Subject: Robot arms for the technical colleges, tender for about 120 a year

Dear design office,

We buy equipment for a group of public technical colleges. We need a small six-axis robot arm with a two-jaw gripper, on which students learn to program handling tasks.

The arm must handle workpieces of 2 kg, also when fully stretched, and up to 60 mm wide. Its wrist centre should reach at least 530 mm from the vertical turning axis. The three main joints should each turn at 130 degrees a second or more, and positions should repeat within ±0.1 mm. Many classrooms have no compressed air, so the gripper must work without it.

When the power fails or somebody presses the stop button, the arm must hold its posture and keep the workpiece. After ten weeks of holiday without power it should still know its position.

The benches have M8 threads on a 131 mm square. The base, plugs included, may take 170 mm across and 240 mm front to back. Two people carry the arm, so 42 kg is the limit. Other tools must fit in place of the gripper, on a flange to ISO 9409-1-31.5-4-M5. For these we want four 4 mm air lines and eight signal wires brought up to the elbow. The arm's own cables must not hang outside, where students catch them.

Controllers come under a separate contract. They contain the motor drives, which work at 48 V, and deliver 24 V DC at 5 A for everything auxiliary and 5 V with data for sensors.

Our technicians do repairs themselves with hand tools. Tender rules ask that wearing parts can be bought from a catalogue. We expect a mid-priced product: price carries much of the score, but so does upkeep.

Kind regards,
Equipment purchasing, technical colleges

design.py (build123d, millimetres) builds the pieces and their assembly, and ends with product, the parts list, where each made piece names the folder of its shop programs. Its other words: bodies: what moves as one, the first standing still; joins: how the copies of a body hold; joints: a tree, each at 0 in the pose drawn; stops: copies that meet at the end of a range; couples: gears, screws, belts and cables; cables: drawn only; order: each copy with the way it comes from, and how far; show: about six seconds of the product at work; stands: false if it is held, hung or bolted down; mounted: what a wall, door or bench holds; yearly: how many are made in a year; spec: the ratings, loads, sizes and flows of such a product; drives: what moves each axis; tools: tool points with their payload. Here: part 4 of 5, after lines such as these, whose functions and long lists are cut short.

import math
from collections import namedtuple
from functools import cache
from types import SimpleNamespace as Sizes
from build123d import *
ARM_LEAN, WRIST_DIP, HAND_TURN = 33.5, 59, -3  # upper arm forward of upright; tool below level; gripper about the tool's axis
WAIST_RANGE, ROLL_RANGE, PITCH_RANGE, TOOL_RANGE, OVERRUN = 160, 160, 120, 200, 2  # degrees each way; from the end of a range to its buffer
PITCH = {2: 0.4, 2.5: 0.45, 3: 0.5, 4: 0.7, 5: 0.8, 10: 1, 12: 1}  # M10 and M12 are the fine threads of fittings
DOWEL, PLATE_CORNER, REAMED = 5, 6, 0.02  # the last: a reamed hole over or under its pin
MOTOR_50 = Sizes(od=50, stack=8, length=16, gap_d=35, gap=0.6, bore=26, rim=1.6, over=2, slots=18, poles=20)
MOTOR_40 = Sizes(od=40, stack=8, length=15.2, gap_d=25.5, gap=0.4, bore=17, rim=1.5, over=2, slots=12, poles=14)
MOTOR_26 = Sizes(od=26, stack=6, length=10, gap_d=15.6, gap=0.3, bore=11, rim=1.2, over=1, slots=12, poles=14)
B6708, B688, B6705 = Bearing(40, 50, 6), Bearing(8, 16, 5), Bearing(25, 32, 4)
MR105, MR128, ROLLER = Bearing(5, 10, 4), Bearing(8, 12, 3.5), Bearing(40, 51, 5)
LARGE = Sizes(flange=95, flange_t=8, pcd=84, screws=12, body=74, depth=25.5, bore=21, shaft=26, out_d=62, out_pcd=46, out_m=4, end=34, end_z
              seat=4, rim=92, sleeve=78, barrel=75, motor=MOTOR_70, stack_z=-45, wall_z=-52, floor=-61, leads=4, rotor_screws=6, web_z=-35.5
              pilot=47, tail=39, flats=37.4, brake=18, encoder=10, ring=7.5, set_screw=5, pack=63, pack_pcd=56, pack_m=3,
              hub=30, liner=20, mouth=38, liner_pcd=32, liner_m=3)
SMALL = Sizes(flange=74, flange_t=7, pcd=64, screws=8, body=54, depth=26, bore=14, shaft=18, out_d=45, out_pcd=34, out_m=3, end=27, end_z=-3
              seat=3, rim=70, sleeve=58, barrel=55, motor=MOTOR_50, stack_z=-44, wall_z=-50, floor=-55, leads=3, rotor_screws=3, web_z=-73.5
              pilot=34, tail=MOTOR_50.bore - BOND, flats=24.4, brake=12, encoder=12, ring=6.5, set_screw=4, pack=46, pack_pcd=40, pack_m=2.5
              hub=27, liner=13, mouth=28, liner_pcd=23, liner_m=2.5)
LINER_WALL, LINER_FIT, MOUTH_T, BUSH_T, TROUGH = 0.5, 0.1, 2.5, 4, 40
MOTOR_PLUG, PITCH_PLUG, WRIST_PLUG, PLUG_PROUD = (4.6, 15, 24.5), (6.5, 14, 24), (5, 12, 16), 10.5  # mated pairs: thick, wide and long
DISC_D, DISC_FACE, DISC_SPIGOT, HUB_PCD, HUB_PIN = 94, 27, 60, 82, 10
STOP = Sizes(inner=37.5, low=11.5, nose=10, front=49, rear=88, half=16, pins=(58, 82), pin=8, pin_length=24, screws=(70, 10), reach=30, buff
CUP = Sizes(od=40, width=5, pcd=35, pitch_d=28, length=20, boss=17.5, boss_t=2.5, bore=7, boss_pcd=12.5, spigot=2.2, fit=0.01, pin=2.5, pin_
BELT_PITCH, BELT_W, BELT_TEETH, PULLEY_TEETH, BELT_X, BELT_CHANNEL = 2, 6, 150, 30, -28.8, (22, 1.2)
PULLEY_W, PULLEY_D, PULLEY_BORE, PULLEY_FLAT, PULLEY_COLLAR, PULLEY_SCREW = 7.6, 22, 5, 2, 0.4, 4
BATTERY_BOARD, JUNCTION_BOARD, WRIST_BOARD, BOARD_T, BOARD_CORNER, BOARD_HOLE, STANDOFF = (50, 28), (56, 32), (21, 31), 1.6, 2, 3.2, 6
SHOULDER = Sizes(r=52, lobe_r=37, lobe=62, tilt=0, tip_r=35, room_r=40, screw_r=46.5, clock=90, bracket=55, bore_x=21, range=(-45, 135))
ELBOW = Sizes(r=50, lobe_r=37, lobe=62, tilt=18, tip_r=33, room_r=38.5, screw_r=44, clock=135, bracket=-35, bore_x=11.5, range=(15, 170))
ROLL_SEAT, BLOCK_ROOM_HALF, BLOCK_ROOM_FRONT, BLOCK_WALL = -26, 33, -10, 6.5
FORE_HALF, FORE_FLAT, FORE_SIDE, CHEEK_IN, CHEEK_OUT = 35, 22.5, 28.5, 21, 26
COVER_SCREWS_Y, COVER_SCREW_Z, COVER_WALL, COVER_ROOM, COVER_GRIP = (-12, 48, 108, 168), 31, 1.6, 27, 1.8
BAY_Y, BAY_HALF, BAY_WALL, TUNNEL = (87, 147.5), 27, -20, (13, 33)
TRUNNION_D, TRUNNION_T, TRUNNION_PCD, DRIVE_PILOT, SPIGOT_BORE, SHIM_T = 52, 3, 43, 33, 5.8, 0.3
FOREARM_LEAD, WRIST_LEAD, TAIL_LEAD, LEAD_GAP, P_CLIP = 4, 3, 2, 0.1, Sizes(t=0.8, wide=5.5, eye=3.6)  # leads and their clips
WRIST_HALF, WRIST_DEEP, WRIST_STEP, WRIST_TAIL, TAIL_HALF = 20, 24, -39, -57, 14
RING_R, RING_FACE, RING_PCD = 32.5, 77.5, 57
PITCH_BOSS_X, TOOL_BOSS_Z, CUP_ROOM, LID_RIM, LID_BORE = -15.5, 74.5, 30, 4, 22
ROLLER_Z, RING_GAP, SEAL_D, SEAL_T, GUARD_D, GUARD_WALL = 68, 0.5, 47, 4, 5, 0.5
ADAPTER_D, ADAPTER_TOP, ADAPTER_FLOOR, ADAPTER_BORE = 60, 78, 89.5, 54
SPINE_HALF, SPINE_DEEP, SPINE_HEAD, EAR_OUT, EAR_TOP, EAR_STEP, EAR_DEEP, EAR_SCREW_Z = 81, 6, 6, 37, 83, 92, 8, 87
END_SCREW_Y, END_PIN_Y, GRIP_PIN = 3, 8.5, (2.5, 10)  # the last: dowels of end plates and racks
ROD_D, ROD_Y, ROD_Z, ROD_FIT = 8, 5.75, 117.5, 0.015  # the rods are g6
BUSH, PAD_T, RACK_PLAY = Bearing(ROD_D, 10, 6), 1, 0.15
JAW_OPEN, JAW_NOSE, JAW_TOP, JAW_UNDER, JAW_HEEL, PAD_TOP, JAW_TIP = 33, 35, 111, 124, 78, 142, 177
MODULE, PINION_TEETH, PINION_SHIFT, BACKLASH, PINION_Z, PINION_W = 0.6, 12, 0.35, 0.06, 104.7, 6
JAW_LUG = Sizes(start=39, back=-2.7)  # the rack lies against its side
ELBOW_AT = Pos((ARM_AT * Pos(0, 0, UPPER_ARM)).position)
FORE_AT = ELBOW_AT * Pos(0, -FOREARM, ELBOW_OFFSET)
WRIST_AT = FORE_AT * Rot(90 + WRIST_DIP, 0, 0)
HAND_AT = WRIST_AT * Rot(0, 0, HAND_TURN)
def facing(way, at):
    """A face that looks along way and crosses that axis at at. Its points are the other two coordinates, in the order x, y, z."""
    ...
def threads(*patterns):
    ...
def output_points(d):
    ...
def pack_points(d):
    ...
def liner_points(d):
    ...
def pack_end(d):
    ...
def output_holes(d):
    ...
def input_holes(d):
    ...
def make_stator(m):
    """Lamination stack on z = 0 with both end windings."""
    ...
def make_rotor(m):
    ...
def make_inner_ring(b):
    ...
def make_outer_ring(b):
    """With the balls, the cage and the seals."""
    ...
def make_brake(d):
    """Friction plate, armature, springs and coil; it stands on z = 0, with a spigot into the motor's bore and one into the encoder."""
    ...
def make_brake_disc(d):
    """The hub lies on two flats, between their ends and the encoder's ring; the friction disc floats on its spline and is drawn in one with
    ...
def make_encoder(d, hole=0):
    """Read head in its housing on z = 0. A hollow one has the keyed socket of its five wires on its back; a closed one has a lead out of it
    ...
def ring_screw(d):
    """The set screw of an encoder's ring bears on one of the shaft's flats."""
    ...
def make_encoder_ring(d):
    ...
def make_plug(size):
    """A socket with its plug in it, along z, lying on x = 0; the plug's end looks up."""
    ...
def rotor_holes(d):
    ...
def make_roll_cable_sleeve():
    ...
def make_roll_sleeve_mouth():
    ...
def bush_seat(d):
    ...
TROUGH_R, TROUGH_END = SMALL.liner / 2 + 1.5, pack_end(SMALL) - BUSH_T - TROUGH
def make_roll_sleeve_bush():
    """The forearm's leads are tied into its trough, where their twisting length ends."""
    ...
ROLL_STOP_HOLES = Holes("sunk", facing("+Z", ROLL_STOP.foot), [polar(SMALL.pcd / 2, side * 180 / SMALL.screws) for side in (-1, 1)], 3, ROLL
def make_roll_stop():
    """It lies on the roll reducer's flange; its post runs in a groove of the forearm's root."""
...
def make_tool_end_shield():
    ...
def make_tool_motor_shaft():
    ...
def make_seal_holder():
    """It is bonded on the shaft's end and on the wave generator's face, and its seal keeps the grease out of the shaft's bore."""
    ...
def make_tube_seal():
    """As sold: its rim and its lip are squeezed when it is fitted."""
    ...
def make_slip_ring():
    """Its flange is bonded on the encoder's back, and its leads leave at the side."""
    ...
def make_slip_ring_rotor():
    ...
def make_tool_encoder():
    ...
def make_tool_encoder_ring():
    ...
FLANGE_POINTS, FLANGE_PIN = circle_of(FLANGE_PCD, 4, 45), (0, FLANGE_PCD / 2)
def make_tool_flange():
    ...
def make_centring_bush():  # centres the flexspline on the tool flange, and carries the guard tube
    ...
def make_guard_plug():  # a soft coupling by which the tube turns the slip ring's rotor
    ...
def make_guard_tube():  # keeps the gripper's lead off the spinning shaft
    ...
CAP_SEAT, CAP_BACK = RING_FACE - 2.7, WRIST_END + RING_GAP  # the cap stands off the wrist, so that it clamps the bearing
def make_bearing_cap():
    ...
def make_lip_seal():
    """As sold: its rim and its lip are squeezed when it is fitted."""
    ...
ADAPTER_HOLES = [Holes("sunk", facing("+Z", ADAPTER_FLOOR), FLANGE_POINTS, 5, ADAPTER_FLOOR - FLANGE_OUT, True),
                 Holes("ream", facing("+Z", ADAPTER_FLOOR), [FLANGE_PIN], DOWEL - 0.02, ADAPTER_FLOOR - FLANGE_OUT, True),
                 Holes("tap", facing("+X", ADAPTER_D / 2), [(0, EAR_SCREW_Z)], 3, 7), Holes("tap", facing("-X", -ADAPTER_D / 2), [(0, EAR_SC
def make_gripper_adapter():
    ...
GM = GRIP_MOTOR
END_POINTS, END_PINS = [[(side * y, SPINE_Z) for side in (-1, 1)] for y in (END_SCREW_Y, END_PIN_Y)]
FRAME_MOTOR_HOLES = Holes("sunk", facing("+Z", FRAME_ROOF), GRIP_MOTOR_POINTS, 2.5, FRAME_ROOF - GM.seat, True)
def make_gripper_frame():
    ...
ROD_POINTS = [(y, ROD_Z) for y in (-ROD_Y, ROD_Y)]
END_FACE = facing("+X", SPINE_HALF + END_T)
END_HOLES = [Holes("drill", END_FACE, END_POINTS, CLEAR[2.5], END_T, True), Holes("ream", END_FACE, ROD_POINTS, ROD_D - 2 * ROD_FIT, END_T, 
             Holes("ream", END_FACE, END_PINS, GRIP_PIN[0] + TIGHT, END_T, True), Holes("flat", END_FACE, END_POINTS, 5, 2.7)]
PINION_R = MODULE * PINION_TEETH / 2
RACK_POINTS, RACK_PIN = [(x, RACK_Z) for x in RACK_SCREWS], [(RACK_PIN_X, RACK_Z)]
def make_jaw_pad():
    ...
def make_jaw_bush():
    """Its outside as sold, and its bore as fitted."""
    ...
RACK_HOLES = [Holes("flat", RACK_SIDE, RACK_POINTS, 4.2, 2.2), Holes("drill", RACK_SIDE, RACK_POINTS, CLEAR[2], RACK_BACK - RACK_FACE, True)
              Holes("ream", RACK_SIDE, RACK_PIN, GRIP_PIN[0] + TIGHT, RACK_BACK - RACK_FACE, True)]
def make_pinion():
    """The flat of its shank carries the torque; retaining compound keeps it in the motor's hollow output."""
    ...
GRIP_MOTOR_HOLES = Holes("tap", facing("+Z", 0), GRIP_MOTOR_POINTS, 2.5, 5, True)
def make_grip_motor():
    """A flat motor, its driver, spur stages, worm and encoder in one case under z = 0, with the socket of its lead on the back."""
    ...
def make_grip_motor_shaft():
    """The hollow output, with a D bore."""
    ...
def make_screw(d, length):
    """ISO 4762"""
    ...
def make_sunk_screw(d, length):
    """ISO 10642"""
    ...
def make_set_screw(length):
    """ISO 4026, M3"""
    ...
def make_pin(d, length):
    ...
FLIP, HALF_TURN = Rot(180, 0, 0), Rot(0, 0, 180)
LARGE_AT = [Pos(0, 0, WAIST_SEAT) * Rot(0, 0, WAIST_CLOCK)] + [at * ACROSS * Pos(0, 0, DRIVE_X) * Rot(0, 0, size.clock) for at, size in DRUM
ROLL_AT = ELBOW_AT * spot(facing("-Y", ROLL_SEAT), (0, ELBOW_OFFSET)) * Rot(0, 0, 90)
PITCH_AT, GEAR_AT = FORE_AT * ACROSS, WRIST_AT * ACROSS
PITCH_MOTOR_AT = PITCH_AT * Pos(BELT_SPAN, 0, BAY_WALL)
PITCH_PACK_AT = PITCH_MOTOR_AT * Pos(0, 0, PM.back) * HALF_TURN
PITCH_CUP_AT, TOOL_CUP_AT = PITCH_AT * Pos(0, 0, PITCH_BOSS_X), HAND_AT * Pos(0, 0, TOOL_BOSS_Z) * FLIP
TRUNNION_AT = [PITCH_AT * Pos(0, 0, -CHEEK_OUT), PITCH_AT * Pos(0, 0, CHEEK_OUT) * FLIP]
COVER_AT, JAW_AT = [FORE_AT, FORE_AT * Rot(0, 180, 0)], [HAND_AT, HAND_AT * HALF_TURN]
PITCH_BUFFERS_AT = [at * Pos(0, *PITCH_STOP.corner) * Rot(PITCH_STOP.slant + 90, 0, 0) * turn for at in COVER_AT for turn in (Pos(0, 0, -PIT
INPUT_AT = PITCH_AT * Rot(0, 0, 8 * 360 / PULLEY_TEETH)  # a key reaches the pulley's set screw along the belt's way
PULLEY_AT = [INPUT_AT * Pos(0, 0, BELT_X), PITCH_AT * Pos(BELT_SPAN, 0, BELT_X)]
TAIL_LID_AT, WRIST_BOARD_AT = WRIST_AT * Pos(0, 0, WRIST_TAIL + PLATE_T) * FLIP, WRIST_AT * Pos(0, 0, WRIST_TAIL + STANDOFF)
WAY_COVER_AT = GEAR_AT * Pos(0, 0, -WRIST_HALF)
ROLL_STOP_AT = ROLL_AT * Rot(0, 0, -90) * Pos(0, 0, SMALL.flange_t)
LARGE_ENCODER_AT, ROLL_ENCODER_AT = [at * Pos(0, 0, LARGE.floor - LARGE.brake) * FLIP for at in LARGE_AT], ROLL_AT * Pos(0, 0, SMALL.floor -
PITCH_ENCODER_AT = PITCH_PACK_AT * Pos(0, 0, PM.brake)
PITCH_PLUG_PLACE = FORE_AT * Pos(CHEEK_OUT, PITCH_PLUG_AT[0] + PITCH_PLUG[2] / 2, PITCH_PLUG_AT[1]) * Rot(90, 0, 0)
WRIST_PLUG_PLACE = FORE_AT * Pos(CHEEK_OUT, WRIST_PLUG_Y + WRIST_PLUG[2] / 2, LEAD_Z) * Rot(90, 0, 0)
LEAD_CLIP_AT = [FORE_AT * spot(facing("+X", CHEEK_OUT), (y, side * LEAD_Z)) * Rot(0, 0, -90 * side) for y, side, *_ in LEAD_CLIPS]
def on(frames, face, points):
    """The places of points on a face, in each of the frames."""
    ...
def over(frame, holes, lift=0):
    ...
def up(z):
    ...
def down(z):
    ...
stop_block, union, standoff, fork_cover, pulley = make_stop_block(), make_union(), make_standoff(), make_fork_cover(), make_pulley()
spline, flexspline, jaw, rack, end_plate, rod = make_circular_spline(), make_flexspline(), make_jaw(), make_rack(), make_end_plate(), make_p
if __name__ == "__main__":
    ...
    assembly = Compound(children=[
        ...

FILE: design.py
        ROLL_AT * Pos(0, 0, SMALL.stack_z) * make_stator(MOTOR_50),  # Roll stator-1
        ROLL_AT * Pos(0, 0, SMALL.stack_z) * make_rotor(MOTOR_50),  # Roll rotor-1
        ROLL_AT * Pos(0, 0, SMALL.floor) * FLIP * make_brake(SMALL),  # Roll brake-1
        ROLL_AT * Pos(0, 0, SMALL.floor) * FLIP * make_brake_disc(SMALL),  # Roll brake disc-1
        ROLL_ENCODER_AT * make_encoder(SMALL, bush_seat(SMALL)),  # Roll encoder-1
        ROLL_ENCODER_AT * make_encoder_ring(SMALL),  # Roll encoder ring-1
        over(ROLL_ENCODER_AT, ring_screw(SMALL))[0] * make_set_screw(SMALL.set_screw),  # Roll set screw-1
        *[p * make_screw(2.5, 30) for p in on(ROLL_AT, down(pack_end(SMALL)), pack_points(SMALL))],  # Roll encoder screw
        *[p * make_screw(3, 45) for p in over(ROLL_AT, rotor_holes(SMALL))],  # Roll rotor screw
        *[p * make_screw(3, 16) for p in on(ELBOW_AT, facing("-Y", ROLL_SEAT - SMALL.flange_t), ROLL_POINTS[:-2])],  # Roll reducer screw
        ROLL_STOP_AT * make_roll_stop(),  # Roll stop-1
        *[p * make_sunk_screw(3, 20) for p in over(ROLL_STOP_AT, ROLL_STOP_HOLES)],  # Roll stop screw
        ROLL_AT * make_roll_sleeve_bush(),  # Roll sleeve bush-1
        ROLL_AT * Pos(0, 0, TROUGH_END + 3) * Rot(-90, 0, 0) * make_cable_tie(TROUGH_R),  # Lead tie-1
        ROLL_AT * make_roll_cable_sleeve(),  # Roll cable sleeve-1
        ROLL_AT * make_roll_sleeve_mouth(),  # Roll sleeve mouth-1
        *[p * make_screw(2.5, 8) for p in on(ROLL_AT, up(SMALL.hub + MOUTH_T), liner_points(SMALL))],  # Roll sleeve screw

        FORE_AT * make_forearm_root(),  # Forearm root-1
        *[p * make_screw(3, 12) for p in on(ROLL_AT, up(SMALL.hub), output_points(SMALL))],  # Root screw
        FORE_AT * make_fork(),  # Fork-1
        *[p * make_sunk_screw(4, 16) for p in on(COVER_AT, facing("+X", CHEEK_OUT), LUG_POINTS)],  # Lug screw
        *[at * fork_cover for at in COVER_AT],  # Fork cover
        *[p * make_screw(2.5, 6) for p in on(COVER_AT, facing("+X", CHEEK_OUT + COVER_GRIP), COVER_POINTS)],  # Fork cover screw
        PITCH_PLUG_PLACE * make_plug(PITCH_PLUG),  # Pitch plug-1
        WRIST_PLUG_PLACE * make_plug(WRIST_PLUG),  # Wrist plug-1
        *[at * make_lead_clip(FOREARM_LEAD) for at in LEAD_CLIP_AT[:2]],  # Lead clip
        LEAD_CLIP_AT[2] * make_lead_clip(WRIST_LEAD, 2),  # Spiral clip-1
        *[p * make_screw(2.5, 6) for p in on(FORE_AT, facing("+X", CHEEK_OUT + 2 * P_CLIP.t), LEAD_CLIP_POINTS)],  # Lead clip screw
        *[at * make_pitch_buffer() for at in PITCH_BUFFERS_AT],  # Pitch buffer
        PITCH_MOTOR_AT * make_pitch_motor_housing(),  # Pitch motor housing-1
        PITCH_MOTOR_AT * make_pitch_end_shield(),  # Pitch end shield-1
        PITCH_MOTOR_AT * make_pitch_motor_shaft(),  # Pitch motor shaft-1
        PITCH_MOTOR_AT * Pos(0, 0, PM.stack_z) * make_stator(MOTOR_40),  # Pitch stator-1
        PITCH_MOTOR_AT * Pos(0, 0, PM.stack_z) * make_rotor(MOTOR_40),  # Pitch rotor-1
        *[PITCH_MOTOR_AT * Pos(0, 0, z) * make_inner_ring(B688) for z in (PM.floor - B688.width, PITCH_REAR)],  # Pitch motor bearing inner ring
        *[PITCH_MOTOR_AT * Pos(0, 0, z) * make_outer_ring(B688) for z in (PM.floor - B688.width, PITCH_REAR)],  # Pitch motor bearing outer ring
        PITCH_PACK_AT * make_brake(PM),  # Pitch brake-1
        PITCH_MOTOR_AT * Pos(0, 0, PM.back) * make_brake_disc(PM),  # Pitch brake disc-1
        PITCH_ENCODER_AT * make_encoder(PM),  # Pitch encoder-1
        PITCH_ENCODER_AT * make_encoder_ring(PM),  # Pitch encoder ring-1
        *[p * make_screw(2.5, 30) for p in on(PITCH_PACK_AT, up(PM.brake + PM.encoder), pack_points(PM))],  # Pitch brake screw
        *[p * make_screw(3, 12) for p in over(PITCH_MOTOR_AT, PITCH_HOUSING_HOLES[0], CHEEK_OUT + BAY_WALL)],  # Pitch motor screw
        *[at * pulley for at in PULLEY_AT],  # Pulley
        *[p * make_set_screw(PULLEY_SCREW) for p in on(PULLEY_AT, facing("+Y", PULLEY_FLAT + PULLEY_SCREW), [(0, 0)])],  # Pulley set screw
        PITCH_AT * Pos(0, 0, BELT_X) * make_belt(),  # Belt-1
        INPUT_AT * make_pitch_input_shaft(),  # Pitch input shaft-1
        *[PITCH_AT * Pos(0, 0, z) * make_inner_ring(MR105) for z in (INPUT_BEARING_X, LID_X)],  # Input bearing inner ring
        *[PITCH_AT * Pos(0, 0, z) * make_outer_ring(MR105) for z in (INPUT_BEARING_X, LID_X)],  # Input bearing outer ring
        TRUNNION_AT[0] * make_drive_trunnion(),  # Drive trunnion-1
        TRUNNION_AT[1] * make_idle_trunnion(),  # Idle trunnion-1
        TRUNNION_AT[1] * Pos(0, 0, IDLE_BACK) * make_trunnion_shim(),  # Trunnion shim-1
        GEAR_AT * make_trunnion_bush(),  # Trunnion bush-1
        *[p * make_screw(3, 8) for p in on(TRUNNION_AT[0], down(-TRUNNION_T), TRUNNION_POINTS)],  # Trunnion screw
        *[p * make_sunk_screw(2.5, 6) for p in over(TRUNNION_AT[1], IDLE_TRUNNION_HOLES)],  # Idle trunnion screw
        PITCH_AT * Pos(0, 0, -WRIST_HALF) * make_inner_ring(B6705),  # Drive side bearing inner ring-1
        PITCH_AT * Pos(0, 0, -WRIST_HALF) * make_outer_ring(B6705),  # Drive side bearing outer ring-1
        PITCH_AT * Pos(0, 0, CHEEK_IN) * make_inner_ring(B6705),  # Idle side bearing inner ring-1
        PITCH_AT * Pos(0, 0, CHEEK_IN) * make_outer_ring(B6705),  # Idle side bearing outer ring-1
        PITCH_CUP_AT * flexspline,  # Pitch flexspline-1
        INPUT_AT * Pos(0, 0, PITCH_BOSS_X) * make_wave_generator(CAM_SEAT, CAM_FLAT),  # Pitch wave generator-1
        GEAR_AT * Pos(0, 0, PITCH_BOSS_X) * spline,  # Pitch circular spline-1
        *[p * make_screw(2, 6) for p in on([PITCH_CUP_AT, TOOL_CUP_AT], up(CUP.boss_t), BOSS_POINTS)],  # Flexspline screw
        *[p * make_pin(CUP.pin, CUP.pin_length) for p in on([PITCH_CUP_AT, TOOL_CUP_AT], up(-CUP_PIN_DEPTH), BOSS_PINS)],  # Flexspline pin

        WRIST_AT * make_wrist_body(),  # Wrist body-1
        GEAR_AT * make_gear_lid(),  # Gear lid-1
        *[p * make_screw(2.5, 16) for p in over(GEAR_AT, GEAR_LID_HOLES)],  # Gear lid screw
        WAY_COVER_AT * make_way_cover(),  # Way cover-1
        *[p * make_sunk_screw(2.5, 6) for p in over(WAY_COVER_AT, WAY_COVER_HOLES)],  # Way cover screw
        TAIL_LID_AT * make_tail_lid(),  # Tail lid-1
        *[p * make_sunk_screw(2.5, 6) for p in over(TAIL_LID_AT, TAIL_LID_HOLES[0])],  # Tail lid screw
        WRIST_BOARD_AT * make_wrist_board(),  # Wrist board-1
        *[p * make_screw(3, 6) for p in on(WRIST_BOARD_AT, up(BOARD_T), WRIST_POSTS)],  # Wrist board screw
        WRIST_AT * make_tool_motor_sleeve(),  # Tool motor sleeve-1
        WRIST_AT * make_tool_end_shield(),  # Tool end shield-1
        over(WRIST_AT, TOOL_SHIELD_HOLES[0])[0] * make_lead_sleeve(TOOL_SHIELD_HOLES[0]),  # Shield sleeve-1
        WRIST_AT * make_tool_motor_shaft(),  # Tool motor shaft-1
        WRIST_AT * Pos(0, 0, TM.stack_z) * make_stator(MOTOR_26),  # Tool stator-1
        WRIST_AT * Pos(0, 0, TM.stack_z) * make_rotor(MOTOR_26),  # Tool rotor-1
        *[WRIST_AT * Pos(0, 0, z) * make_inner_ring(MR128) for z in (TM.floor, TM.shield - MR128.width)],  # Tool motor bearing inner ring
        *[WRIST_AT * Pos(0, 0, z) * make_outer_ring(MR128) for z in (TM.floor, TM.shield - MR128.width)],  # Tool motor bearing outer ring
        WRIST_AT * make_tool_encoder(),  # Tool encoder-1
        WRIST_AT * make_tool_encoder_ring(),  # Tool encoder ring-1
        WRIST_AT * make_seal_holder(),  # Seal holder-1
        WRIST_AT * Pos(0, 0, TOOL_SHAFT_END) * make_tube_seal(),  # Tube seal-1
        WRIST_AT * make_slip_ring(),  # Slip ring-1
        HAND_AT * make_slip_ring_rotor(),  # Slip ring rotor-1
        TOOL_CUP_AT * flexspline,  # Tool flexspline-1
        WRIST_AT * Pos(0, 0, TOOL_BOSS_Z) * FLIP * make_wave_generator(MR128.bore, TOOL_FLAT),  # Tool wave generator-1
        WRIST_AT * Pos(0, 0, TOOL_BOSS_Z) * FLIP * Rot(0, 0, 30) * spline,  # Tool circular spline-1
        *[p * make_screw(2.5, 12) for p in on(WRIST_AT, up(TOOL_GEAR_END), TOOL_SPLINE_POINTS)],  # Tool gear screw
        HAND_AT * make_tool_flange(),  # Tool flange-1
        HAND_AT * make_guard_tube(),  # Guard tube-1
        HAND_AT * make_centring_bush(),  # Centring bush-1
        HAND_AT * make_guard_plug(),  # Guard plug-1
        WRIST_AT * Pos(0, 0, ROLLER_Z) * make_inner_ring(ROLLER),  # Flange bearing inner ring-1
        WRIST_AT * Pos(0, 0, ROLLER_Z) * make_outer_ring(ROLLER),  # Flange bearing outer ring-1
        WRIST_AT * make_bearing_cap(),  # Bearing cap-1
        WRIST_AT * Pos(0, 0, RING_FACE - SEAL_T) * make_lip_seal(),  # Lip seal-1
        *[p * make_screw(2.5, 10) for p in on(WRIST_AT, up(CAP_SEAT), RING_POINTS)],  # Bearing cap screw

        HAND_AT * make_gripper_adapter(),  # Gripper adapter-1
        HAND_AT * Pos(*FLANGE_PIN, ADAPTER_FLOOR - 10) * make_pin(DOWEL, 10),  # Adapter pin-1
        *[p * make_sunk_screw(5, 10) for p in over(HAND_AT, ADAPTER_HOLES[0])],  # Adapter screw
        HAND_AT * make_gripper_frame(),  # Gripper frame-1
        *[p * make_sunk_screw(3, 12) for p in on(JAW_AT, facing("+X", EAR_OUT), [(0, EAR_SCREW_Z)])],  # Ear screw
        HAND_AT * Pos(0, 0, GM.seat) * make_grip_motor(),  # Grip motor-1
        HAND_AT * Pos(0, 0, PINION_Z) * make_grip_motor_shaft(),  # Grip motor shaft-1
        *[p * make_sunk_screw(2.5, 6) for p in over(HAND_AT, FRAME_MOTOR_HOLES)],  # Grip motor screw
        HAND_AT * Pos(0, 0, PINION_Z) * make_pinion(),  # Pinion-1
        *[at * end_plate for at in JAW_AT],  # End plate
        *[p * make_screw(2.5, 10) for at in JAW_AT for p in over(at, END_HOLES[3], -END_HOLES[3].depth)],  # End plate screw
        *[p * FLIP * make_pin(*GRIP_PIN) for p in on(JAW_AT, END_FACE, END_PINS)],  # End plate pin
        *[p * FLIP * rod for p in on(HAND_AT, END_FACE, ROD_POINTS)],  # Guide rod
        *[at * jaw for at in JAW_AT],  # Jaw
        *[p * FLIP * make_jaw_bush() for at in JAW_AT for face in (facing("+X", JAW_HEEL), facing("-X", JAW_NOSE)) for p in on(at, face, ROD_POINTS)],  # Jaw bush

        *[p * make_jaw_pad() for p in on(JAW_AT, facing("-X", JAW_OPEN + PAD_T), [(0, (PAD_TOP + JAW_TIP) / 2)])],  # Jaw pad
        *[at * rack for at in JAW_AT],  # Rack
        *[p * make_screw(2, 10) for at in JAW_AT for p in over(at, RACK_HOLES[0], -RACK_HOLES[0].depth)],  # Rack screw
        *[p * FLIP * make_pin(*GRIP_PIN) for p in on(JAW_AT, facing("-Y", JAW_LUG.back), RACK_PIN)],  # Rack pin
    ])


# ================================================================ the product
RED, STEEL, ALLOY, BLACK = "#c4161c paint", "steel", "aluminium", "black plastic"
IRON, CAST_ALLOY, BAR_ALLOY, C45, GEAR_STEEL, SHEET = "cast iron", "aluminium A356", "aluminium 6061-T6", "steel C45", "case-hardening steel 16MnCr5", "steel DC01"


def c(name, first=1, last=None):
    """The names of a piece's copies, first to last."""
    return [f"{name}-{k}" for k in range(first, (last or first) + 1)]


def one(*names, k=1):
    return [f"{name}-{k}" for name in names]


def share(name, count, k):
    """The copies that belong to the k-th of several like joints."""
    return c(name, count * (k - 1) + 1, count * k)


def rings(name, k=1):
    return one(f"{name} inner ring", f"{name} outer ring", k=k)


def at_point(frame, *point):
    return tuple(round(v, 3) for v in (frame * Pos(*point)).position)


def along(frame, *way):
    return tuple(round(v, 6) for v in (frame * Pos(*way)).position - frame.position)


def made(name, material, finish, *patterns):
    return {name: {"folder": name.lower().replace(" ", "_"), "material": material, "finish": finish, **({"threads": threads(*patterns)} if threads(*patterns) else {})}}


def unit(title, finish=STEEL, material="steel", **parts):
    """The parts of one bought unit with their grams."""
    return {name.replace("_", " "): {"bought": title, "material": material, "finish": finish, "grams": grams} for name, grams in parts.items()}


def hollow_reducer(joint, title, d, grams):
    parts = unit(title, **{f"{joint} reducer {part}": g for part, g in zip(("housing", "output", "input"), grams)})
    parts[f"{joint} reducer output"]["threads"] = threads(output_holes(d))
    parts[f"{joint} reducer input"]["threads"] = threads(input_holes(d))
    return parts


def motor(stator, rotor, title, grams):
    return {**unit(f"frameless servo motor {title}", "copper", **{stator: grams[0]}), **unit(f"frameless servo motor {title}", **{rotor: grams[1]})}


def bearing(name, title, *grams):
    parts = (f"{name} inner ring", f"{name} outer ring")
    return unit(title, **dict(zip(parts, grams))) if grams else {part: {"bought": title} for part in parts}


def encoder(name, d, *grams):
    parts = unit(f"multi-turn absolute encoder 5 V, bore {d.tail:.0f}", BLACK, "aluminium", **dict(zip((name, f"{name} ring"), grams)))
    parts[f"{name} ring"]["threads"] = threads(ring_screw(d))
    return parts


def dowel(name, d, length):
    return unit(f"hardened dowel pin {d} m6 x {length}, steel, ISO 8734", STEEL, "hardened steel, 60 HRC", **{name: round(math.pi / 4 * d * d * length * 0.00785, 2)})


def fitting(name, title, grams, d, length):
    return {name: {"bought": title, "material": "brass", "finish": "nickel", "grams": grams, "threads": [{"male": True, "d": d, "pitch": PITCH[d], "from": (0, 0, 0), "to": (0, 0, -length)}]}}


CUP_SET = "strain wave gear cup set, size 11, 100:1, with two pin holes in the boss, wave generator with D bore H6 and no coupling"
# Cap screws are of class 12.9 and countersunk ones of 10.9; all but those of covers go in with medium threadlocker.
SCREWS = {"M2x6": ["Flexspline screw"], "M2x10": ["Rack screw"], "M2.5x6": ["Fork cover screw", "Lead clip screw"], "M2.5x8": ["Roll sleeve screw"],
          "M2.5x10": ["Bearing cap screw", "End plate screw"], "M2.5x12": ["Tool gear screw"], "M2.5x16": ["Gear lid screw"], "M2.5x30": ["Pitch brake screw", "Roll encoder screw"],
          "M3x6": ["Socket screw", "Battery board screw", "Wrist board screw", "Bottom clip screw"],
          "M3x8": ["Bottom plate screw", "Battery lid screw", "Cable sleeve screw", "Clip screw", "Bracket screw", "Trunnion screw", "Rotor screw"],
          "M3x12": ["Turret lid screw", "Cap screw", "Ring cover screw", "Rear cover screw", "Pitch motor screw", "Root screw"], "M3x16": ["Roll reducer screw"], "M3x20": ["Reducer screw"],
          "M3x35": ["Brake screw"], "M3x45": ["Roll rotor screw"], "M4x10": ["Socket plate screw"], "M4x12": ["Output disc screw"], "M4x16": ["Turret screw"], "M4x30": ["Hub screw"], "M5x25": ["Stop screw"]}
STANDARD = {"Arm cover screw": "ISO10642 M3x10", "Ear screw": "ISO10642 M3x12", "Lug screw": "ISO10642 M4x16", "Ring set screw": "ISO4026 M3x5", "Roll set screw": "ISO4026 M3x4", "Junction board screw": "TAPPING 2.9x9.5",
            **dict.fromkeys(("Idle trunnion screw", "Way cover screw", "Tail lid screw", "Grip motor screw"), "ISO10642 M2.5x6"), "Pulley set screw": "ISO4026 M3x4",
            "Roll stop screw": "ISO10642 M3x20", "Adapter screw": "ISO10642 M5x10", "Adapter pin": "ISO2338 5x10", "Standoff": "STANDOFF M3x6"}
PIECES = {
    **made("Base", IRON, RED, *BASE_HOLES), **made("Turret", IRON, RED, *TURRET_HOLES), **made("Upper arm", CAST_ALLOY, RED, *ARM_HOLES),
    **made("Elbow housing", CAST_ALLOY, RED, *ELBOW_HOLES), **made("Fork", CAST_ALLOY, RED, *FORK_HOLES), **made("Forearm root", BAR_ALLOY, RED, *ROOT_HOLES),
    **made("Wrist body", BAR_ALLOY, RED, *WRIST_HOLES), **made("Bearing cap", BAR_ALLOY, RED), **made("Arm cover", "aluminium 5052-H32", RED),
    **made("Bottom plate", SHEET, RED, *BOTTOM_HOLES), **made("Socket plate", SHEET, RED, *PANEL_HOLES), **made("Battery lid", SHEET, RED), **made("Tail lid", SHEET, RED), **made("Way cover", SHEET, RED),
    **{name: piece for cover in ("Turret lid", "Shoulder cap", "Elbow cap", "Shoulder ring cover", "Elbow ring cover", "Rear cover", "Fork cover") for name, piece in made(cover, "PA12", RED).items()},
    **{name: piece for inner in ("Sleeve mouth", "Roll sleeve mouth", "Sleeve bush", "Roll sleeve bush", "Harness clip", "Harness bracket", "Trunnion bush") for name, piece in made(inner, "PA12", "white plastic").items()},
    **{name: piece for thin in ("Cable sleeve", "Roll cable sleeve", "Guard tube", "Trunnion shim") for name, piece in made(thin, "stainless steel 304", "stainless steel").items()},
    **made("Stop block", C45, "blackened steel"), **made("Roll stop", C45, "blackened steel"), **made("Stop buffer", "rubber NBR", "black rubber"), **made("Waist buffer", "rubber NBR", "black rubber"),
    **made("Waist stop shoe", C45, "blackened steel"), **made("Pitch buffer", "rubber NBR", "#c4161c plastic"), **made("Seal holder", BAR_ALLOY, ALLOY),
    **unit("rubber sheet 1 mm, NBR, cut to 24 x 35", "black rubber", "rubber NBR", Jaw_pad=1), **made("Elbow output disc", C45, STEEL), **made("Centring bush", C45, STEEL),
    **made("Battery board", "FR4", "green plastic"), **made("Junction board", "FR4", "green plastic"), **made("Wrist board", "FR4", "green plastic"),
    **made("Motor sleeve", BAR_ALLOY, ALLOY), **made("Roll motor sleeve", BAR_ALLOY, ALLOY), **made("Rotor shaft", C45, STEEL), **made("Roll rotor shaft", C45, STEEL), **made("Output disc", C45, STEEL),
    **made("Pitch motor housing", BAR_ALLOY, ALLOY), **made("Pitch end shield", BAR_ALLOY, ALLOY), **made("Pitch motor shaft", C45, STEEL), **made("Pitch input shaft", C45, STEEL),
    **made("Drive trunnion", C45, STEEL), **made("Idle trunnion", C45, STEEL), **made("Gear lid", BAR_ALLOY, ALLOY), **made("Tool motor sleeve", BAR_ALLOY, ALLOY),
    **made("Tool end shield", BAR_ALLOY, ALLOY), **made("Tool motor shaft", C45, STEEL), **made("Tool flange", C45, "blackened steel"),
    **made("Gripper adapter", BAR_ALLOY, RED), **made("Gripper frame", BAR_ALLOY, RED), **made("End plate", BAR_ALLOY, RED), **made("Jaw", BAR_ALLOY, RED), **made("Rack", GEAR_STEEL, "blackened steel"), **made("Pinion", GEAR_STEEL, "blackened steel"),
    **hollow_reducer("Waist", "strain wave reducer, hollow unit 20, high torque, 100 to 1, 52 N m, bore 21", LARGE, (938, 276, 120)),
    **hollow_reducer("Shoulder", "strain wave reducer, hollow unit 20, high torque, 120 to 1, 52 N m, bore 21", LARGE, (938, 276, 120)),
    **hollow_reducer("Elbow", "strain wave reducer, hollow unit 20, 100 to 1, 40 N m, bore 21", LARGE, (938, 276, 120)),
    **hollow_reducer("Roll", "strain wave reducer, hollow unit 14, 80 to 1, 7.8 N m, bore 14", SMALL, (483, 142, 74)),
    **unit(CUP_SET, Pitch_circular_spline=23, Pitch_flexspline=12, Pitch_wave_generator=16), **unit(CUP_SET, Tool_circular_spline=23, Tool_flexspline=12, Tool_wave_generator=15),
    **motor("Stator", "Rotor", "70 x 10, 48 V 7.2 A, 0.75 N m", (195, 72)), **motor("Roll stator", "Roll rotor", "50 x 8, 48 V 3.4 A, 0.25 N m", (84, 32)),
    **motor("Pitch stator", "Pitch rotor", "40 x 8, 24 V 2.7 A, 0.1 N m", (60, 22)), **motor("Tool stator", "Tool rotor", "26 x 6, 48 V 0.9 A, 0.05 N m", (17, 5)),
    **unit("spring-applied brake 24 V 8 W, 1.3 N m, bore 39", "blackened steel", Brake=230, Brake_disc=40), **unit("spring-applied brake 24 V 4 W, 0.2 N m, bore 7", "blackened steel", Pitch_brake=130, Pitch_brake_disc=10),
    **unit("spring-applied brake 24 V 4 W, 0.3 N m, bore 26", "blackened steel", Roll_brake=85, Roll_brake_disc=17),
    **encoder("Encoder", LARGE, 35, 20), **encoder("Roll encoder", SMALL, 20, 9), **encoder("Pitch encoder", PM, 20, 4),
    **unit("multi-turn absolute encoder 5 V, bore 8", BLACK, "aluminium", Tool_encoder=1, Tool_encoder_ring=1),
    **bearing("Rotor bearing", "shielded thin section ball bearing 6708-ZZ, 40 x 50 x 6", 8, 15), **bearing("Pitch motor bearing", "BEARING 688"),
    **bearing("Input bearing", "sealed ball bearing MR105-2RS, 5 x 10 x 4", 0.4, 0.9), **bearing("Tool motor bearing", "sealed ball bearing MR128-2RS, 8 x 12 x 3.5", 0.4, 0.7),
    **bearing("Drive side bearing", "sealed thin section ball bearing 6705-2RS, 25 x 32 x 4", 2.5, 4.5), **bearing("Idle side bearing", "sealed thin section ball bearing 6705-2RS, 25 x 32 x 4", 2.5, 4.5),
    **bearing("Flange bearing", "crossed roller bearing 40 x 51 x 5", 9, 18),
    **unit("rotary shaft seal 40 x 47 x 4", "black rubber", "rubber NBR", Lip_seal=2), **unit("rotary shaft seal without spring 5 x 9 x 2", "black rubber", "rubber NBR", Tube_seal=0.2),
    **unit("wrapped composite bush 8 x 10 x 6", Jaw_bush=1.2), **unit("capsule slip ring 6.5 x 8, 4 circuits, 48 V 1 A, gold contacts", BLACK, "PA66", Slip_ring=1, Slip_ring_rotor=0.3),
    **dowel("Hub pin", DOWEL, HUB_PIN), **dowel("Stop dowel", STOP.pin, STOP.pin_length), **dowel("Flexspline pin", CUP.pin, CUP.pin_length), **dowel("End plate pin", *GRIP_PIN), **dowel("Rack pin", *GRIP_PIN),
    **unit("insulating sleeve 3 x 2", "black rubber", "rubber CR", Shield_sleeve=0.02), **unit("rubber sleeve 4 x 3", "black rubber", "rubber NBR", Guard_plug=0.03),
    **{name: {"bought": "cable tie 2.5 x 100, nylon, 80 N", "material": "PA66", "finish": "white plastic", "grams": 0.3, "flexible": True} for name in ("Cable tie", "Lead tie")},
    **unit("nylon P clip for 4 mm cable", "white plastic", "PA66", Lead_clip=0.2), **unit("nylon P clip for flat twin cable, 3 mm", "white plastic", "PA66", Spiral_clip=0.2),
    **unit("keyed and latched plug and socket, 5 poles in one row, 3 mm pitch, 12.5 A, 25 A for 3 s", BLACK, "PA66", Motor_plug=3),
    **unit("keyed and latched plug and socket, 10 poles in two rows, 2.5 mm pitch, 6.5 A", BLACK, "PA66", Pitch_plug=3.5),
    **unit("keyed plug and socket, 10 poles in two rows, 2 mm pitch, 3 A", "white plastic", "PA66", Wrist_plug=1.5),
    **unit("timing pulley GT2 without hub, 30 teeth, 6 mm belt, D bore 5, tapped M3", ALLOY, "aluminium", Pulley=5), **unit("hardened and ground shaft 8 g6 x 172", "blackened steel", Guide_rod=68),
    "Belt": {**unit("timing belt GT2, 300 x 6", "black rubber", "rubber CR", Belt=2.4)["Belt"], "flexible": True},
    **unit("flat worm gear servo motor with driver and encoder, 24 V 0.6 A, 1.8 N m at 12 rpm, 25 rpm without load", RED, Grip_motor=92, Grip_motor_shaft=4),
    **unit("keyed panel socket with earthed metal shell, 48 V, 9 poles 20 A, 36 poles 7.5 A", "nickel", "zinc", Base_socket=120),
    **fitting("Air union", "push-in bulkhead union with inner hexagon, for 4 mm tube", 10, 10, 11), **fitting("User socket", "keyed M12 panel socket, 12 poles, 24 V 1.5 A", 15, 12, 12),
    **{name: {"bought": f"ISO4762 {size}"} for size, names in SCREWS.items() for name in names}, **{name: {"bought": title} for name, title in STANDARD.items()},
}
PIECES["Grip motor"]["threads"], PIECES["Pulley"]["threads"] = threads(GRIP_MOTOR_HOLES), threads(PULLEY_HOLE)

AXES = ("Waist", "Shoulder", "Elbow")
DISCS = ("Output disc-1", "Elbow output disc-1")


def fixed_side(k):
    """What a large drive fixes to the link that houses it."""
    return (one(f"{AXES[k - 1]} reducer housing") + one("Motor sleeve", "Stator", "Rotor bearing outer ring", "Brake", "Encoder", "Sleeve bush", "Motor plug", k=k)
            + share("Brake screw", 3, k) + share("Reducer screw", 12, k))


def stop_of(k):
    return c("Stop block", k) + share("Stop dowel", 2, k) + share("Stop screw", 2, k) + share("Stop buffer", 2, k)


def spinning(k):
    return one(f"{AXES[k - 1]} reducer input") + one("Rotor shaft", "Rotor", "Rotor bearing inner ring", "Brake disc", "Encoder ring", "Ring set screw", k=k) + share("Rotor screw", 6, k)


def output_side(k):
    return one(f"{AXES[k - 1]} reducer output") + one("Cable sleeve", "Sleeve mouth", k=k) + share("Cable sleeve screw", 2, k)


BODIES = {
    "base": one("Base"),
    "turret": one("Turret", "Turret lid", "Shoulder cap", "Shoulder ring cover") + c("Turret screw", 1, 8) + c("Turret lid screw", 1, 2) + share("Cap screw", 4, 1)
    + share("Ring cover screw", 2, 1) + c("Harness bracket", 1) + share("Bracket screw", 2, 1) + c("Cable tie", 4) + output_side(1) + fixed_side(2) + stop_of(1),
    "upper arm": one("Upper arm", "Arm cover", "Output disc", "Elbow output disc") + c("Hub screw", 1, 12) + c("Arm cover screw", 1, 12) + c("Output disc screw", 1, 16) + c("Hub pin", 1, 2)
    + c("Harness clip", 1, 2) + c("Clip screw", 1, 4) + c("Cable tie", 1, 2) + output_side(2) + output_side(3),
    "elbow": one("Elbow housing", "Elbow cap", "Elbow ring cover", "User socket", "Rear cover", "Junction board", "Roll reducer housing", "Roll motor sleeve", "Roll stator", "Roll brake", "Roll encoder",
                 "Roll sleeve bush", "Lead tie", "Roll stop")
    + share("Cap screw", 4, 2) + share("Ring cover screw", 2, 2) + share("Air union", 4, 2) + c("Rear cover screw", 1, 4) + c("Junction board screw", 1, 2) + c("Roll encoder screw", 1, 3)
    + c("Roll reducer screw", 1, 6) + c("Roll stop screw", 1, 2) + c("Harness bracket", 2) + share("Bracket screw", 2, 2) + c("Cable tie", 5) + fixed_side(3) + stop_of(2),
    "forearm": one("Forearm root", "Fork", "Roll reducer output", "Roll cable sleeve", "Pitch motor housing", "Pitch end shield", "Pitch stator", "Pitch brake", "Pitch encoder", "Belt", "Drive trunnion", "Idle trunnion", "Trunnion shim",
                   "Roll sleeve mouth", "Pitch plug", "Wrist plug", "Spiral clip",
                   "Input bearing outer ring", "Drive side bearing inner ring", "Idle side bearing outer ring", "Pitch flexspline") + c("Pitch buffer", 1, 4) + c("Roll sleeve screw", 1, 2) + c("Root screw", 1, 8) + c("Lug screw", 1, 4)
    + c("Fork cover", 1, 2) + c("Fork cover screw", 1, 16) + c("Pitch motor bearing outer ring", 1, 2) + c("Pitch brake screw", 1, 3) + c("Pitch motor screw", 1, 4) + c("Trunnion screw", 1, 4)
    + c("Idle trunnion screw", 1, 6) + c("Lead clip", 1, 2) + c("Lead clip screw", 1, 3) + share("Flexspline screw", 6, 1) + share("Flexspline pin", 2, 1),
    "wrist": one("Wrist body", "Gear lid", "Trunnion bush", "Shield sleeve", "Pitch circular spline", "Drive side bearing outer ring", "Idle side bearing inner ring", "Tool motor sleeve", "Tool end shield", "Tool stator", "Tool encoder",
                 "Tool circular spline", "Flange bearing outer ring", "Bearing cap", "Lip seal", "Slip ring", "Way cover", "Tail lid", "Wrist board") + c("Input bearing outer ring", 2) + c("Gear lid screw", 1, 6) + c("Tool motor bearing outer ring", 1, 2)
    + c("Tool gear screw", 1, 6) + c("Bearing cap screw", 1, 6) + c("Way cover screw", 1, 2) + c("Tail lid screw", 1, 2) + c("Wrist board screw", 1, 2) + share("Standoff", 2, 2),
    "hand": one("Tool flange", "Centring bush", "Guard tube", "Guard plug", "Slip ring rotor", "Tool flexspline", "Flange bearing inner ring", "Gripper adapter", "Adapter pin", "Gripper frame", "Grip motor") + share("Flexspline screw", 6, 2)
    + share("Flexspline pin", 2, 2) + c("Adapter screw", 1, 4) + c("Ear screw", 1, 2) + c("Grip motor screw", 1, 2) + c("End plate", 1, 2) + c("End plate screw", 1, 4) + c("End plate pin", 1, 4) + c("Guide rod", 1, 2),
    "pinion": one("Pinion", "Grip motor shaft"),
    **{name: one("Jaw", "Jaw pad", "Rack", "Rack pin", k=k) + share("Jaw bush", 4, k) + share("Rack screw", 2, k) for k, name in ((1, "right jaw"), (2, "left jaw"))},
    "waist rotor": spinning(1), "shoulder rotor": spinning(2), "elbow rotor": spinning(3),
    "roll rotor": one("Roll reducer input", "Roll rotor shaft", "Roll rotor", "Roll brake disc", "Roll encoder ring", "Roll set screw") + c("Roll rotor screw", 1, 3),
    "pitch input": one("Pitch input shaft", "Pitch wave generator", "Pulley", "Pulley set screw") + c("Input bearing inner ring", 1, 2),
    "pitch rotor": one("Pitch motor shaft", "Pitch rotor", "Pitch brake disc", "Pitch encoder ring") + c("Ring set screw", 4) + one("Pulley", "Pulley set screw", k=2) + c("Pitch motor bearing inner ring", 1, 2),
    "tool rotor": one("Tool motor shaft", "Tool rotor", "Tool encoder ring", "Tool wave generator", "Seal holder", "Tube seal") + c("Tool motor bearing inner ring", 1, 2),
}


def joined(how, host, *others):
    return [[other, host, how] for other in others]


JOINS = [join for k, link in enumerate(("Turret-1", *DISCS), 1) for join in (
    joined("glue", f"Motor sleeve-{k}", f"Stator-{k}") + joined("glue", f"Rotor shaft-{k}", f"Rotor-{k}") + joined("press", f"Rotor shaft-{k}", f"Rotor bearing inner ring-{k}")
    + joined("glue", link, f"Cable sleeve-{k}") + joined("glue", f"Sleeve bush-{k}", *one("Encoder", "Motor plug", k=k)))] + (
    joined("press", "Battery lid-1", *share("Standoff", 2, 1)) + joined("press", "Tail lid-1", *share("Standoff", 2, 2)) + joined("glue", "Base-1", *c("Waist buffer", 1, 2))
    + [join for k, disc in enumerate(DISCS, 1) for join in (
        joined("press", disc, f"Hub pin-{k}") + joined("press", f"Stop block-{k}", *share("Stop dowel", 2, k)) + joined("glue", f"Stop block-{k}", *share("Stop buffer", 2, k)))]
    + joined("glue", "Roll motor sleeve-1", "Roll stator-1") + joined("glue", "Roll rotor shaft-1", "Roll rotor-1") + joined("glue", "Forearm root-1", "Roll cable sleeve-1")
    + joined("glue", "Roll encoder-1", "Roll sleeve bush-1") + joined("tie", "Roll sleeve bush-1", "Lead tie-1")
    + joined("glue", "Fork-1", "Pitch plug-1", "Wrist plug-1", *c("Pitch buffer", 1, 4))
    + joined("press", "Drive trunnion-1", *share("Flexspline pin", 2, 1)) + joined("press", "Tool flange-1", *share("Flexspline pin", 2, 2))
    + joined("glue", "Pitch motor housing-1", "Pitch stator-1") + joined("glue", "Pitch motor shaft-1", "Pitch rotor-1")
    + joined("press", "Pitch motor shaft-1", *c("Pitch motor bearing inner ring", 1, 2))
    + joined("press", "Pitch input shaft-1", "Pitch wave generator-1", "Input bearing inner ring-2")
    + joined("press", "Drive trunnion-1", "Drive side bearing inner ring-1") + joined("press", "Idle trunnion-1", "Idle side bearing outer ring-1") + joined("glue", "Gear lid-1", "Trunnion bush-1")
    + joined("glue", "Tool motor sleeve-1", "Tool stator-1", "Tool end shield-1") + joined("glue", "Tool encoder-1", "Tool end shield-1", "Slip ring-1") + joined("glue", "Tool motor shaft-1", "Tool rotor-1", "Seal holder-1", "Tool encoder ring-1")
    + joined("press", "Tool motor shaft-1", "Tool wave generator-1", *c("Tool motor bearing inner ring", 1, 2)) + joined("press", "Seal holder-1", "Tube seal-1") + joined("glue", "Guard plug-1", "Slip ring rotor-1")
    + joined("glue", "Tool flange-1", "Flange bearing inner ring-1", "Centring bush-1") + joined("glue", "Guard tube-1", "Centring bush-1", "Guard plug-1") + joined("press", "Bearing cap-1", "Lip seal-1")
    + joined("press", "Gripper adapter-1", "Adapter pin-1") + joined("glue", "Grip motor shaft-1", "Pinion-1") + joined("press", "Gripper frame-1", *c("End plate pin", 1, 4))
    + [join for k in (1, 2) for join in joined("press", f"Jaw-{k}", f"Rack pin-{k}", *share("Jaw bush", 4, k)) + joined("glue", f"Jaw-{k}", f"Jaw pad-{k}")]
    + [[f"Cable tie-{k}", holder, "tie"] for k, holder in enumerate(c("Harness clip", 1, 3) + c("Harness bracket", 1, 2), 1)]
    + joined("glue", "Drive trunnion-1", "Input bearing outer ring-1") + joined("glue", "Tool end shield-1", "Shield sleeve-1")
    + joined("press", "End plate-1", *c("Guide rod", 1, 2)) + joined("press", "End plate-2", *c("Guide rod", 1, 2)))

X, Y, Z, TOOL_WAY = (1, 0, 0), (0, 1, 0), (0, 0, 1), along(WRIST_AT, 0, 0, 1)
ELBOW_BEND, JAW_RATE, JAW_TRAVEL = 90 - ARM_LEAN, math.radians(PINION_R), (JAW_HEEL - SPINE_HALF, JAW_OPEN)


def back(way):
    return tuple(-v for v in way)


def hinge(name, on_body, moves, frame, axis, limits=None, pose=0):
    return {"name": name, "type": "hinge", "on": on_body, "moves": moves, "at": at_point(frame, 0, 0, 0), "axis": axis, **({"range": [end - pose for end in limits]} if limits else {})}


def geared(rotor, joint, ratio, *between):
    return {"follows": rotor, "drive": joint, "ratio": ratio, "between": one(*between), "unit": True}


def drive(joint, by, rated, peak, speed, brake):
    return {"joint": joint, "by": by, "rated": rated, "peak": peak, "speed": speed, "brake": brake}


# The ranges are the controller's. Buffers lie 2 degrees past those of waist, shoulder, elbow and pitch, and a steel stop 4 past the roll's.
# A lost turn count is found again at these stops, and for the tool roll with the flange's pin hole in line with a screw of the bearing cap:
# that sets each joint within half a turn of its motor, and the absolute encoder gives the rest.
JOINTS = [
    hinge("waist", "base", "turret", LARGE_AT[0], Z, (-WAIST_RANGE, WAIST_RANGE)), hinge("shoulder", "turret", "upper arm", LARGE_AT[1], X, SHOULDER.range, ARM_LEAN),
    hinge("elbow", "upper arm", "elbow", LARGE_AT[2], X, ELBOW.range, ELBOW_BEND), hinge("roll", "elbow", "forearm", ROLL_AT, back(Y), (-ROLL_RANGE, ROLL_RANGE)),
    hinge("pitch", "forearm", "wrist", FORE_AT, X, (-PITCH_RANGE, PITCH_RANGE), WRIST_DIP), hinge("tool roll", "wrist", "hand", TOOL_CUP_AT, TOOL_WAY, (-TOOL_RANGE, TOOL_RANGE), HAND_TURN),
    hinge("grip", "hand", "pinion", HAND_AT * Pos(0, 0, PINION_Z), TOOL_WAY, [mm / JAW_RATE for mm in JAW_TRAVEL]),
    *[{"name": name, "type": "slide", "on": "hand", "moves": name, "at": at_point(at, JAW_HEEL, 0, ROD_Z), "axis": along(at, -1, 0, 0), "range": JAW_TRAVEL} for name, at in zip(("right jaw", "left jaw"), JAW_AT)],
    hinge("waist rotor", "base", "waist rotor", LARGE_AT[0], Z), hinge("shoulder rotor", "turret", "shoulder rotor", LARGE_AT[1], X), hinge("elbow rotor", "elbow", "elbow rotor", LARGE_AT[2], X),
    hinge("roll rotor", "elbow", "roll rotor", ROLL_AT, back(Y)), hinge("pitch input", "forearm", "pitch input", FORE_AT, X), hinge("pitch rotor", "forearm", "pitch rotor", PITCH_MOTOR_AT, X),
    hinge("tool rotor", "wrist", "tool rotor", TOOL_CUP_AT, TOOL_WAY)]
COUPLES = [
    geared("waist rotor", "waist", -100, "Waist reducer input", "Waist reducer output"), geared("shoulder rotor", "shoulder", -120, "Shoulder reducer input", "Shoulder reducer output"),
    geared("elbow rotor", "elbow", 100, "Elbow reducer input", "Elbow reducer output"), geared("roll rotor", "roll", -80, "Roll reducer input", "Roll reducer output"),
    geared("pitch input", "pitch", 101, "Pitch wave generator", "Pitch circular spline"), geared("tool rotor", "tool roll", -100, "Tool wave generator", "Tool flexspline"),
    {"follows": "pitch rotor", "drive": "pitch input", "between": ["Pulley-2", "Pulley-1"], "belt": "Belt-1"},
    *[{"follows": name, "drive": "grip", "ratio": JAW_RATE, "between": [f"Rack-{k}", "Pinion-1"]} for k, name in ((1, "right jaw"), (2, "left jaw"))]]
# Each is rated at no more than its gear bears, or than its motor gives through it at 65 to 70 %.
# The pinion pushes each rack with 250 N, and a jaw presses with 185 N after the friction of mesh and guides. At a friction of 0.5 the pads hold 185 N,
# twice the 94 N on the payload when all brakes close at full speed. The gripper's motor runs only while the jaws move, and the worm keeps the grip.
DRIVES = [drive("waist", one("Stator", "Rotor"), 48, 107, 150, True), drive("shoulder", one("Stator", "Rotor", k=2), 52, 113, 150, True), drive("elbow", one("Stator", "Rotor", k=3), 40, 82, 180, True),
          drive("roll", one("Roll stator", "Roll rotor"), 7.8, 23, 240, True), drive("pitch", one("Pitch stator", "Pitch rotor"), 5, 11, 180, True),
          drive("tool roll", one("Tool stator", "Tool rotor"), 3.5, 9, 330, False), drive("grip", one("Grip motor", "Grip motor shaft"), 1.8, 2.2, 150, False)]


# ---------------------------------------------------------------- order of assembly
def put(copies, way=None, travel=40):
    return {"put": [copies] if isinstance(copies, str) else copies, **({"from": way, "travel": travel} if way else {})}


def group(name, *steps):
    return {"group": name, "steps": list(steps)}


def tied(*ties):
    return {"put": [f"Cable tie-{k}" for k in ties], "in_place": "tied"}


def hollow_drive(name, at, k, prefix=""):
    """Rotor on its shaft, shaft on the reducer, then sleeve, brake and encoder from behind."""
    part = lambda *names: one(*[f"{prefix} {n}".strip().capitalize() for n in names], k=k)
    out, rear = along(at, 0, 0, 1), along(at, 0, 0, -1)
    if prefix:
        rotor, rotor_screws, set_screw, pack_screws = [put(part("rotor"), rear, 70)], c("Roll rotor screw", 1, 3), "Roll set screw-1", c("Roll encoder screw", 1, 3)
    else:
        rotor, rotor_screws, set_screw, pack_screws = [put(part("rotor"), out), put(rings("Rotor bearing", k), rear, 50)], share("Rotor screw", 6, k), f"Ring set screw-{k}", share("Brake screw", 3, k)
    return [group(f"{name} rotor", put(part("rotor shaft")), *rotor),
            group(f"{name} stator", put(part("motor sleeve")), put(part("stator"), out, 60)),
            group(f"{name} drive", put(one(*[f"{name} reducer {side}" for side in ("housing", "output", "input")])), put(f"@{name} rotor", rear, 20), put(rotor_screws, rear, 70),
                  put(f"@{name} stator", rear, 100), put(part("brake", "brake disc"), rear), put(part("encoder ring"), rear, 20), put(set_screw, along(at, 0, -1, 0), 20),
                  put(part("encoder"), rear, 20), put(pack_screws, rear), put(part("sleeve bush"), rear, 20), *[put(part("motor plug"), along(at, 1, 0, 0), 20)] * (not prefix))]


def bolt_in(k, way):
    return [put(f"@{AXES[k - 1]} drive", way, 150), put(share("Reducer screw", 12, k), way)]


def stop_group(k):
    return group(f"stop {k}", put(f"Stop block-{k}"), put(share("Stop dowel", 2, k), LEFT), put(share("Stop buffer", 2, k), X))


def level_output(k):
    """Stop block, ring cover, output disc and cable sleeve of the shoulder or the elbow."""
    return [put(f"@stop {k - 1}", X), put(share("Stop screw", 2, k - 1), X), put(f"{AXES[k - 1]} ring cover-1", X), put(share("Ring cover screw", 2, k - 1), X),
            put(DISCS[k - 2], X), put(f"Hub pin-{k - 1}", X), put(share("Output disc screw", 8, k - 1), X),
            put(f"Cable sleeve-{k}", X, 130), put(f"Sleeve mouth-{k}", X), put(share("Cable sleeve screw", 2, k), X)]


LEFT, FRONT, DOWNWARD, WRIST_WAY = back(X), back(Y), back(Z), back(TOOL_WAY)
(JAW_OUT, JAW_IN), JAW_SIDES = [along(at, 1, 0, 0) for at in JAW_AT], [along(at, 0, 1, 0) for at in JAW_AT]
ORDER = [
    *[step for k, name in enumerate(AXES, 1) for step in hollow_drive(name, LARGE_AT[k - 1], k)], *hollow_drive("Roll", ROLL_AT, 1, "Roll"), stop_group(1), stop_group(2),
    group("socket plate", put("Socket plate-1"), put("Base socket-1", Y), put(c("Socket screw", 1, 4), Y), put(share("Air union", 4, 1), Y)),
    group("battery lid", put("Battery lid-1"), put(share("Standoff", 2, 1), Z), put("Battery board-1", DOWNWARD), put(c("Battery board screw", 1, 2), DOWNWARD)),
    group("bottom plate", put("Bottom plate-1"), put("Harness clip-3", Z), put(c("Bottom clip screw", 1, 2), Z), tied(3)),
    group("elbow", put("Elbow housing-1"), *bolt_in(3, X), *level_output(3), put("@Roll drive", FRONT, 140), put(c("Roll reducer screw", 1, 6), FRONT),
          put("Roll stop-1", FRONT), put(c("Roll stop screw", 1, 2), FRONT), put(share("Air union", 4, 2) + one("User socket"), LEFT)),
    group("rear cover", put("Rear cover-1"), put("Junction board-1", FRONT), put(c("Junction board screw", 1, 2), FRONT)),
    group("pitch rotor", put("Pitch motor shaft-1"), put("Pitch rotor-1", X, 50), put(rings("Pitch motor bearing"), LEFT), put(rings("Pitch motor bearing", 2), X)),
    group("pitch motor", put("Pitch motor housing-1"), put("Pitch stator-1", X), put("@pitch rotor", X, 50), put("Pitch end shield-1", X), put(one("Pitch brake", "Pitch brake disc"), X),
          put("Pitch encoder ring-1", X), put("Ring set screw-4", along(PITCH_ENCODER_AT, 0, 1, 0), 20), put("Pitch encoder-1", X), put(c("Pitch brake screw", 1, 3), X), put("Pulley-2", LEFT),
          put("Pulley set screw-2", along(PULLEY_AT[1], 0, 1, 0), 20)),
    group("pitch input", put("Pitch input shaft-1"), put("Pitch wave generator-1", X), put(rings("Input bearing", 2), X)),
    group("drive trunnion", put("Drive trunnion-1"), put(rings("Input bearing"), LEFT), put(rings("Drive side bearing"), X), put(share("Flexspline pin", 2, 1), X), put("Pitch flexspline-1", X),
          put(share("Flexspline screw", 6, 1), X)),
    group("idle trunnion", put("Idle trunnion-1"), put(rings("Idle side bearing"), LEFT), put("Trunnion shim-1", LEFT)),
    group("gear lid", put("Gear lid-1"), put("Trunnion bush-1", X)),
    group("tail lid", put("Tail lid-1"), put(share("Standoff", 2, 2), WRIST_WAY), put("Wrist board-1", TOOL_WAY), put(c("Wrist board screw", 1, 2), TOOL_WAY)),
    group("tool rotor", put("Tool motor shaft-1"), put("Tool rotor-1", WRIST_WAY), put(rings("Tool motor bearing"), TOOL_WAY), put(rings("Tool motor bearing", 2), WRIST_WAY)),
    group("seal holder", put("Seal holder-1"), put("Tube seal-1", TOOL_WAY)),
    group("slip ring", put(one("Slip ring", "Slip ring rotor")), put("Guard plug-1", TOOL_WAY), put("Guard tube-1", TOOL_WAY)),
    group("tool motor", put("Tool motor sleeve-1"), put("Tool stator-1", WRIST_WAY), put("@tool rotor", WRIST_WAY), put("Tool end shield-1", WRIST_WAY), put("Shield sleeve-1", WRIST_WAY),
          put("Tool wave generator-1", TOOL_WAY), put("@seal holder", TOOL_WAY), put(one("Tool encoder", "Tool encoder ring"), WRIST_WAY), put("@slip ring", WRIST_WAY, 60)),
    group("tool flange", put("Tool flange-1"), put(rings("Flange bearing"), TOOL_WAY), put("Centring bush-1", WRIST_WAY), put(share("Flexspline pin", 2, 2), WRIST_WAY),
          put("Tool flexspline-1", WRIST_WAY), put(share("Flexspline screw", 6, 2), WRIST_WAY)),
    group("bearing cap", put("Bearing cap-1"), put("Lip seal-1", TOOL_WAY)),
    group("wrist", put("Wrist body-1"), put("@tool motor", TOOL_WAY, 60), put("Way cover-1", LEFT), put(c("Way cover screw", 1, 2), LEFT), put("Tool circular spline-1", TOOL_WAY),
          put(c("Tool gear screw", 1, 6), TOOL_WAY), put("@tool flange", TOOL_WAY, 50), put("@bearing cap", TOOL_WAY), put(c("Bearing cap screw", 1, 6), TOOL_WAY)),
    *[group(f"jaw {k}", put(f"Jaw-{k}"), put(share("Jaw bush", 4, k)[:2], out), put(share("Jaw bush", 4, k)[2:] + c("Jaw pad", k), back(out)), put(f"Rack-{k}", side),
            put(share("Rack screw", 2, k), side), put(f"Rack pin-{k}", back(side))) for k, (out, side) in enumerate(zip((JAW_OUT, JAW_IN), JAW_SIDES), 1)],
    group("slide", put("End plate-1"), put(c("Guide rod", 1, 2), JAW_IN), put("@jaw 1", JAW_IN, 180), put("@jaw 2", JAW_IN, 120), put("End plate-2", JAW_IN)),
    group("gripper", put("Gripper frame-1"), put(one("Grip motor", "Grip motor shaft"), WRIST_WAY), put(c("Grip motor screw", 1, 2), TOOL_WAY), put("Pinion-1", TOOL_WAY), put("@slide", TOOL_WAY),
          *[put(share(name, 2, k), out) for name in ("End plate pin", "End plate screw") for k, out in ((1, JAW_OUT), (2, JAW_IN))]),
    group("fork", put("Fork-1"), put(c("Pitch buffer", 1, 4), FRONT)),
    group("adapter", put("Gripper adapter-1"), put("Adapter pin-1", WRIST_WAY)),
    put("Base-1"), put(c("Waist buffer", 1, 2), Z), put("Waist stop shoe-1", Z), *bolt_in(1, Z), put("Turret-1", Z), put(c("Turret screw", 1, 8), Z, 120),
    put("Cable sleeve-1", Z, 240), put("Sleeve mouth-1", Z, 120), put(share("Cable sleeve screw", 2, 1), Z, 120),
    *bolt_in(2, X), *level_output(2), put("Upper arm-1", X), put(c("Harness clip", 1, 2), X), put(c("Clip screw", 1, 4), X),
    put(share("Hub screw", 6, 1), X, 60), put("@elbow", LEFT), put(share("Hub screw", 6, 2), X, 60),
    put("Forearm root-1", FRONT), put(c("Root screw", 1, 8), FRONT, 60), put("Roll cable sleeve-1", FRONT, 150), put("Roll sleeve mouth-1", FRONT, 60), put(c("Roll sleeve screw", 1, 2), FRONT, 60),
    put("@fork", FRONT), put(share("Lug screw", 2, 1), X), put(share("Lug screw", 2, 2), LEFT),
    # The pitch gear is meshed in view: the flexspline comes from the left while it is still round, and through the right cheek come the circular spline and, last, the wave generator, slowly turned.
    # The idle trunnion brings its bearing, pressed in on the bench. Nothing is pressed in the fork, and the wrist comes out again by screws alone.
    put("@wrist", FRONT, 100), put("@drive trunnion", LEFT), put(c("Trunnion screw", 1, 4), LEFT), put("Pitch circular spline-1", X), put("@pitch input", X, 70),
    put("@gear lid", X), put(c("Gear lid screw", 1, 6), X), put("@idle trunnion", X), put(c("Idle trunnion screw", 1, 6), X),
    put("Pulley-1", LEFT), put("Pulley set screw-1", along(INPUT_AT, 0, 1, 0)), put("@tail lid", WRIST_WAY), put(c("Tail lid screw", 1, 2), WRIST_WAY),
    put("@pitch motor", X, 70), {"put": ["Belt-1"], "in_place": "wound"},  # the closed belt goes over the pulleys with the motor slid forward
    put(c("Pitch motor screw", 1, 4), LEFT), put(one("Pitch plug", "Wrist plug", "Spiral clip") + c("Lead clip", 1, 2), X), put(c("Lead clip screw", 1, 3), X), {"put": ["Lead tie-1"], "in_place": "tied"},
    put("@adapter", TOOL_WAY), put(c("Adapter screw", 1, 4), TOOL_WAY), put("@gripper", TOOL_WAY), put("Ear screw-1", JAW_OUT), put("Ear screw-2", JAW_IN),
    put("Fork cover-1", X), put(share("Fork cover screw", 8, 1), X), put("Fork cover-2", LEFT), put(share("Fork cover screw", 8, 2), LEFT), put("@rear cover", Y), put(c("Rear cover screw", 1, 4), Y),
    put(c("Harness bracket", 1, 2), LEFT), put(c("Bracket screw", 1, 4), LEFT), tied(1, 2, 4, 5),

    put("Elbow cap-1", LEFT), put(share("Cap screw", 4, 2), LEFT, 80), put("Arm cover-1", X), put(c("Arm cover screw", 1, 12), X), put("Shoulder cap-1", LEFT), put(share("Cap screw", 4, 1), LEFT, 80),
    put("Turret lid-1", Z), put(c("Turret lid screw", 1, 2), Z), put("@socket plate", Y), put(c("Socket plate screw", 1, 4), Y), put("@battery lid", Z), put(c("Battery lid screw", 1, 2), Z),
    put("@bottom plate", DOWNWARD), put(c("Bottom plate screw", 1, 4), DOWNWARD)]
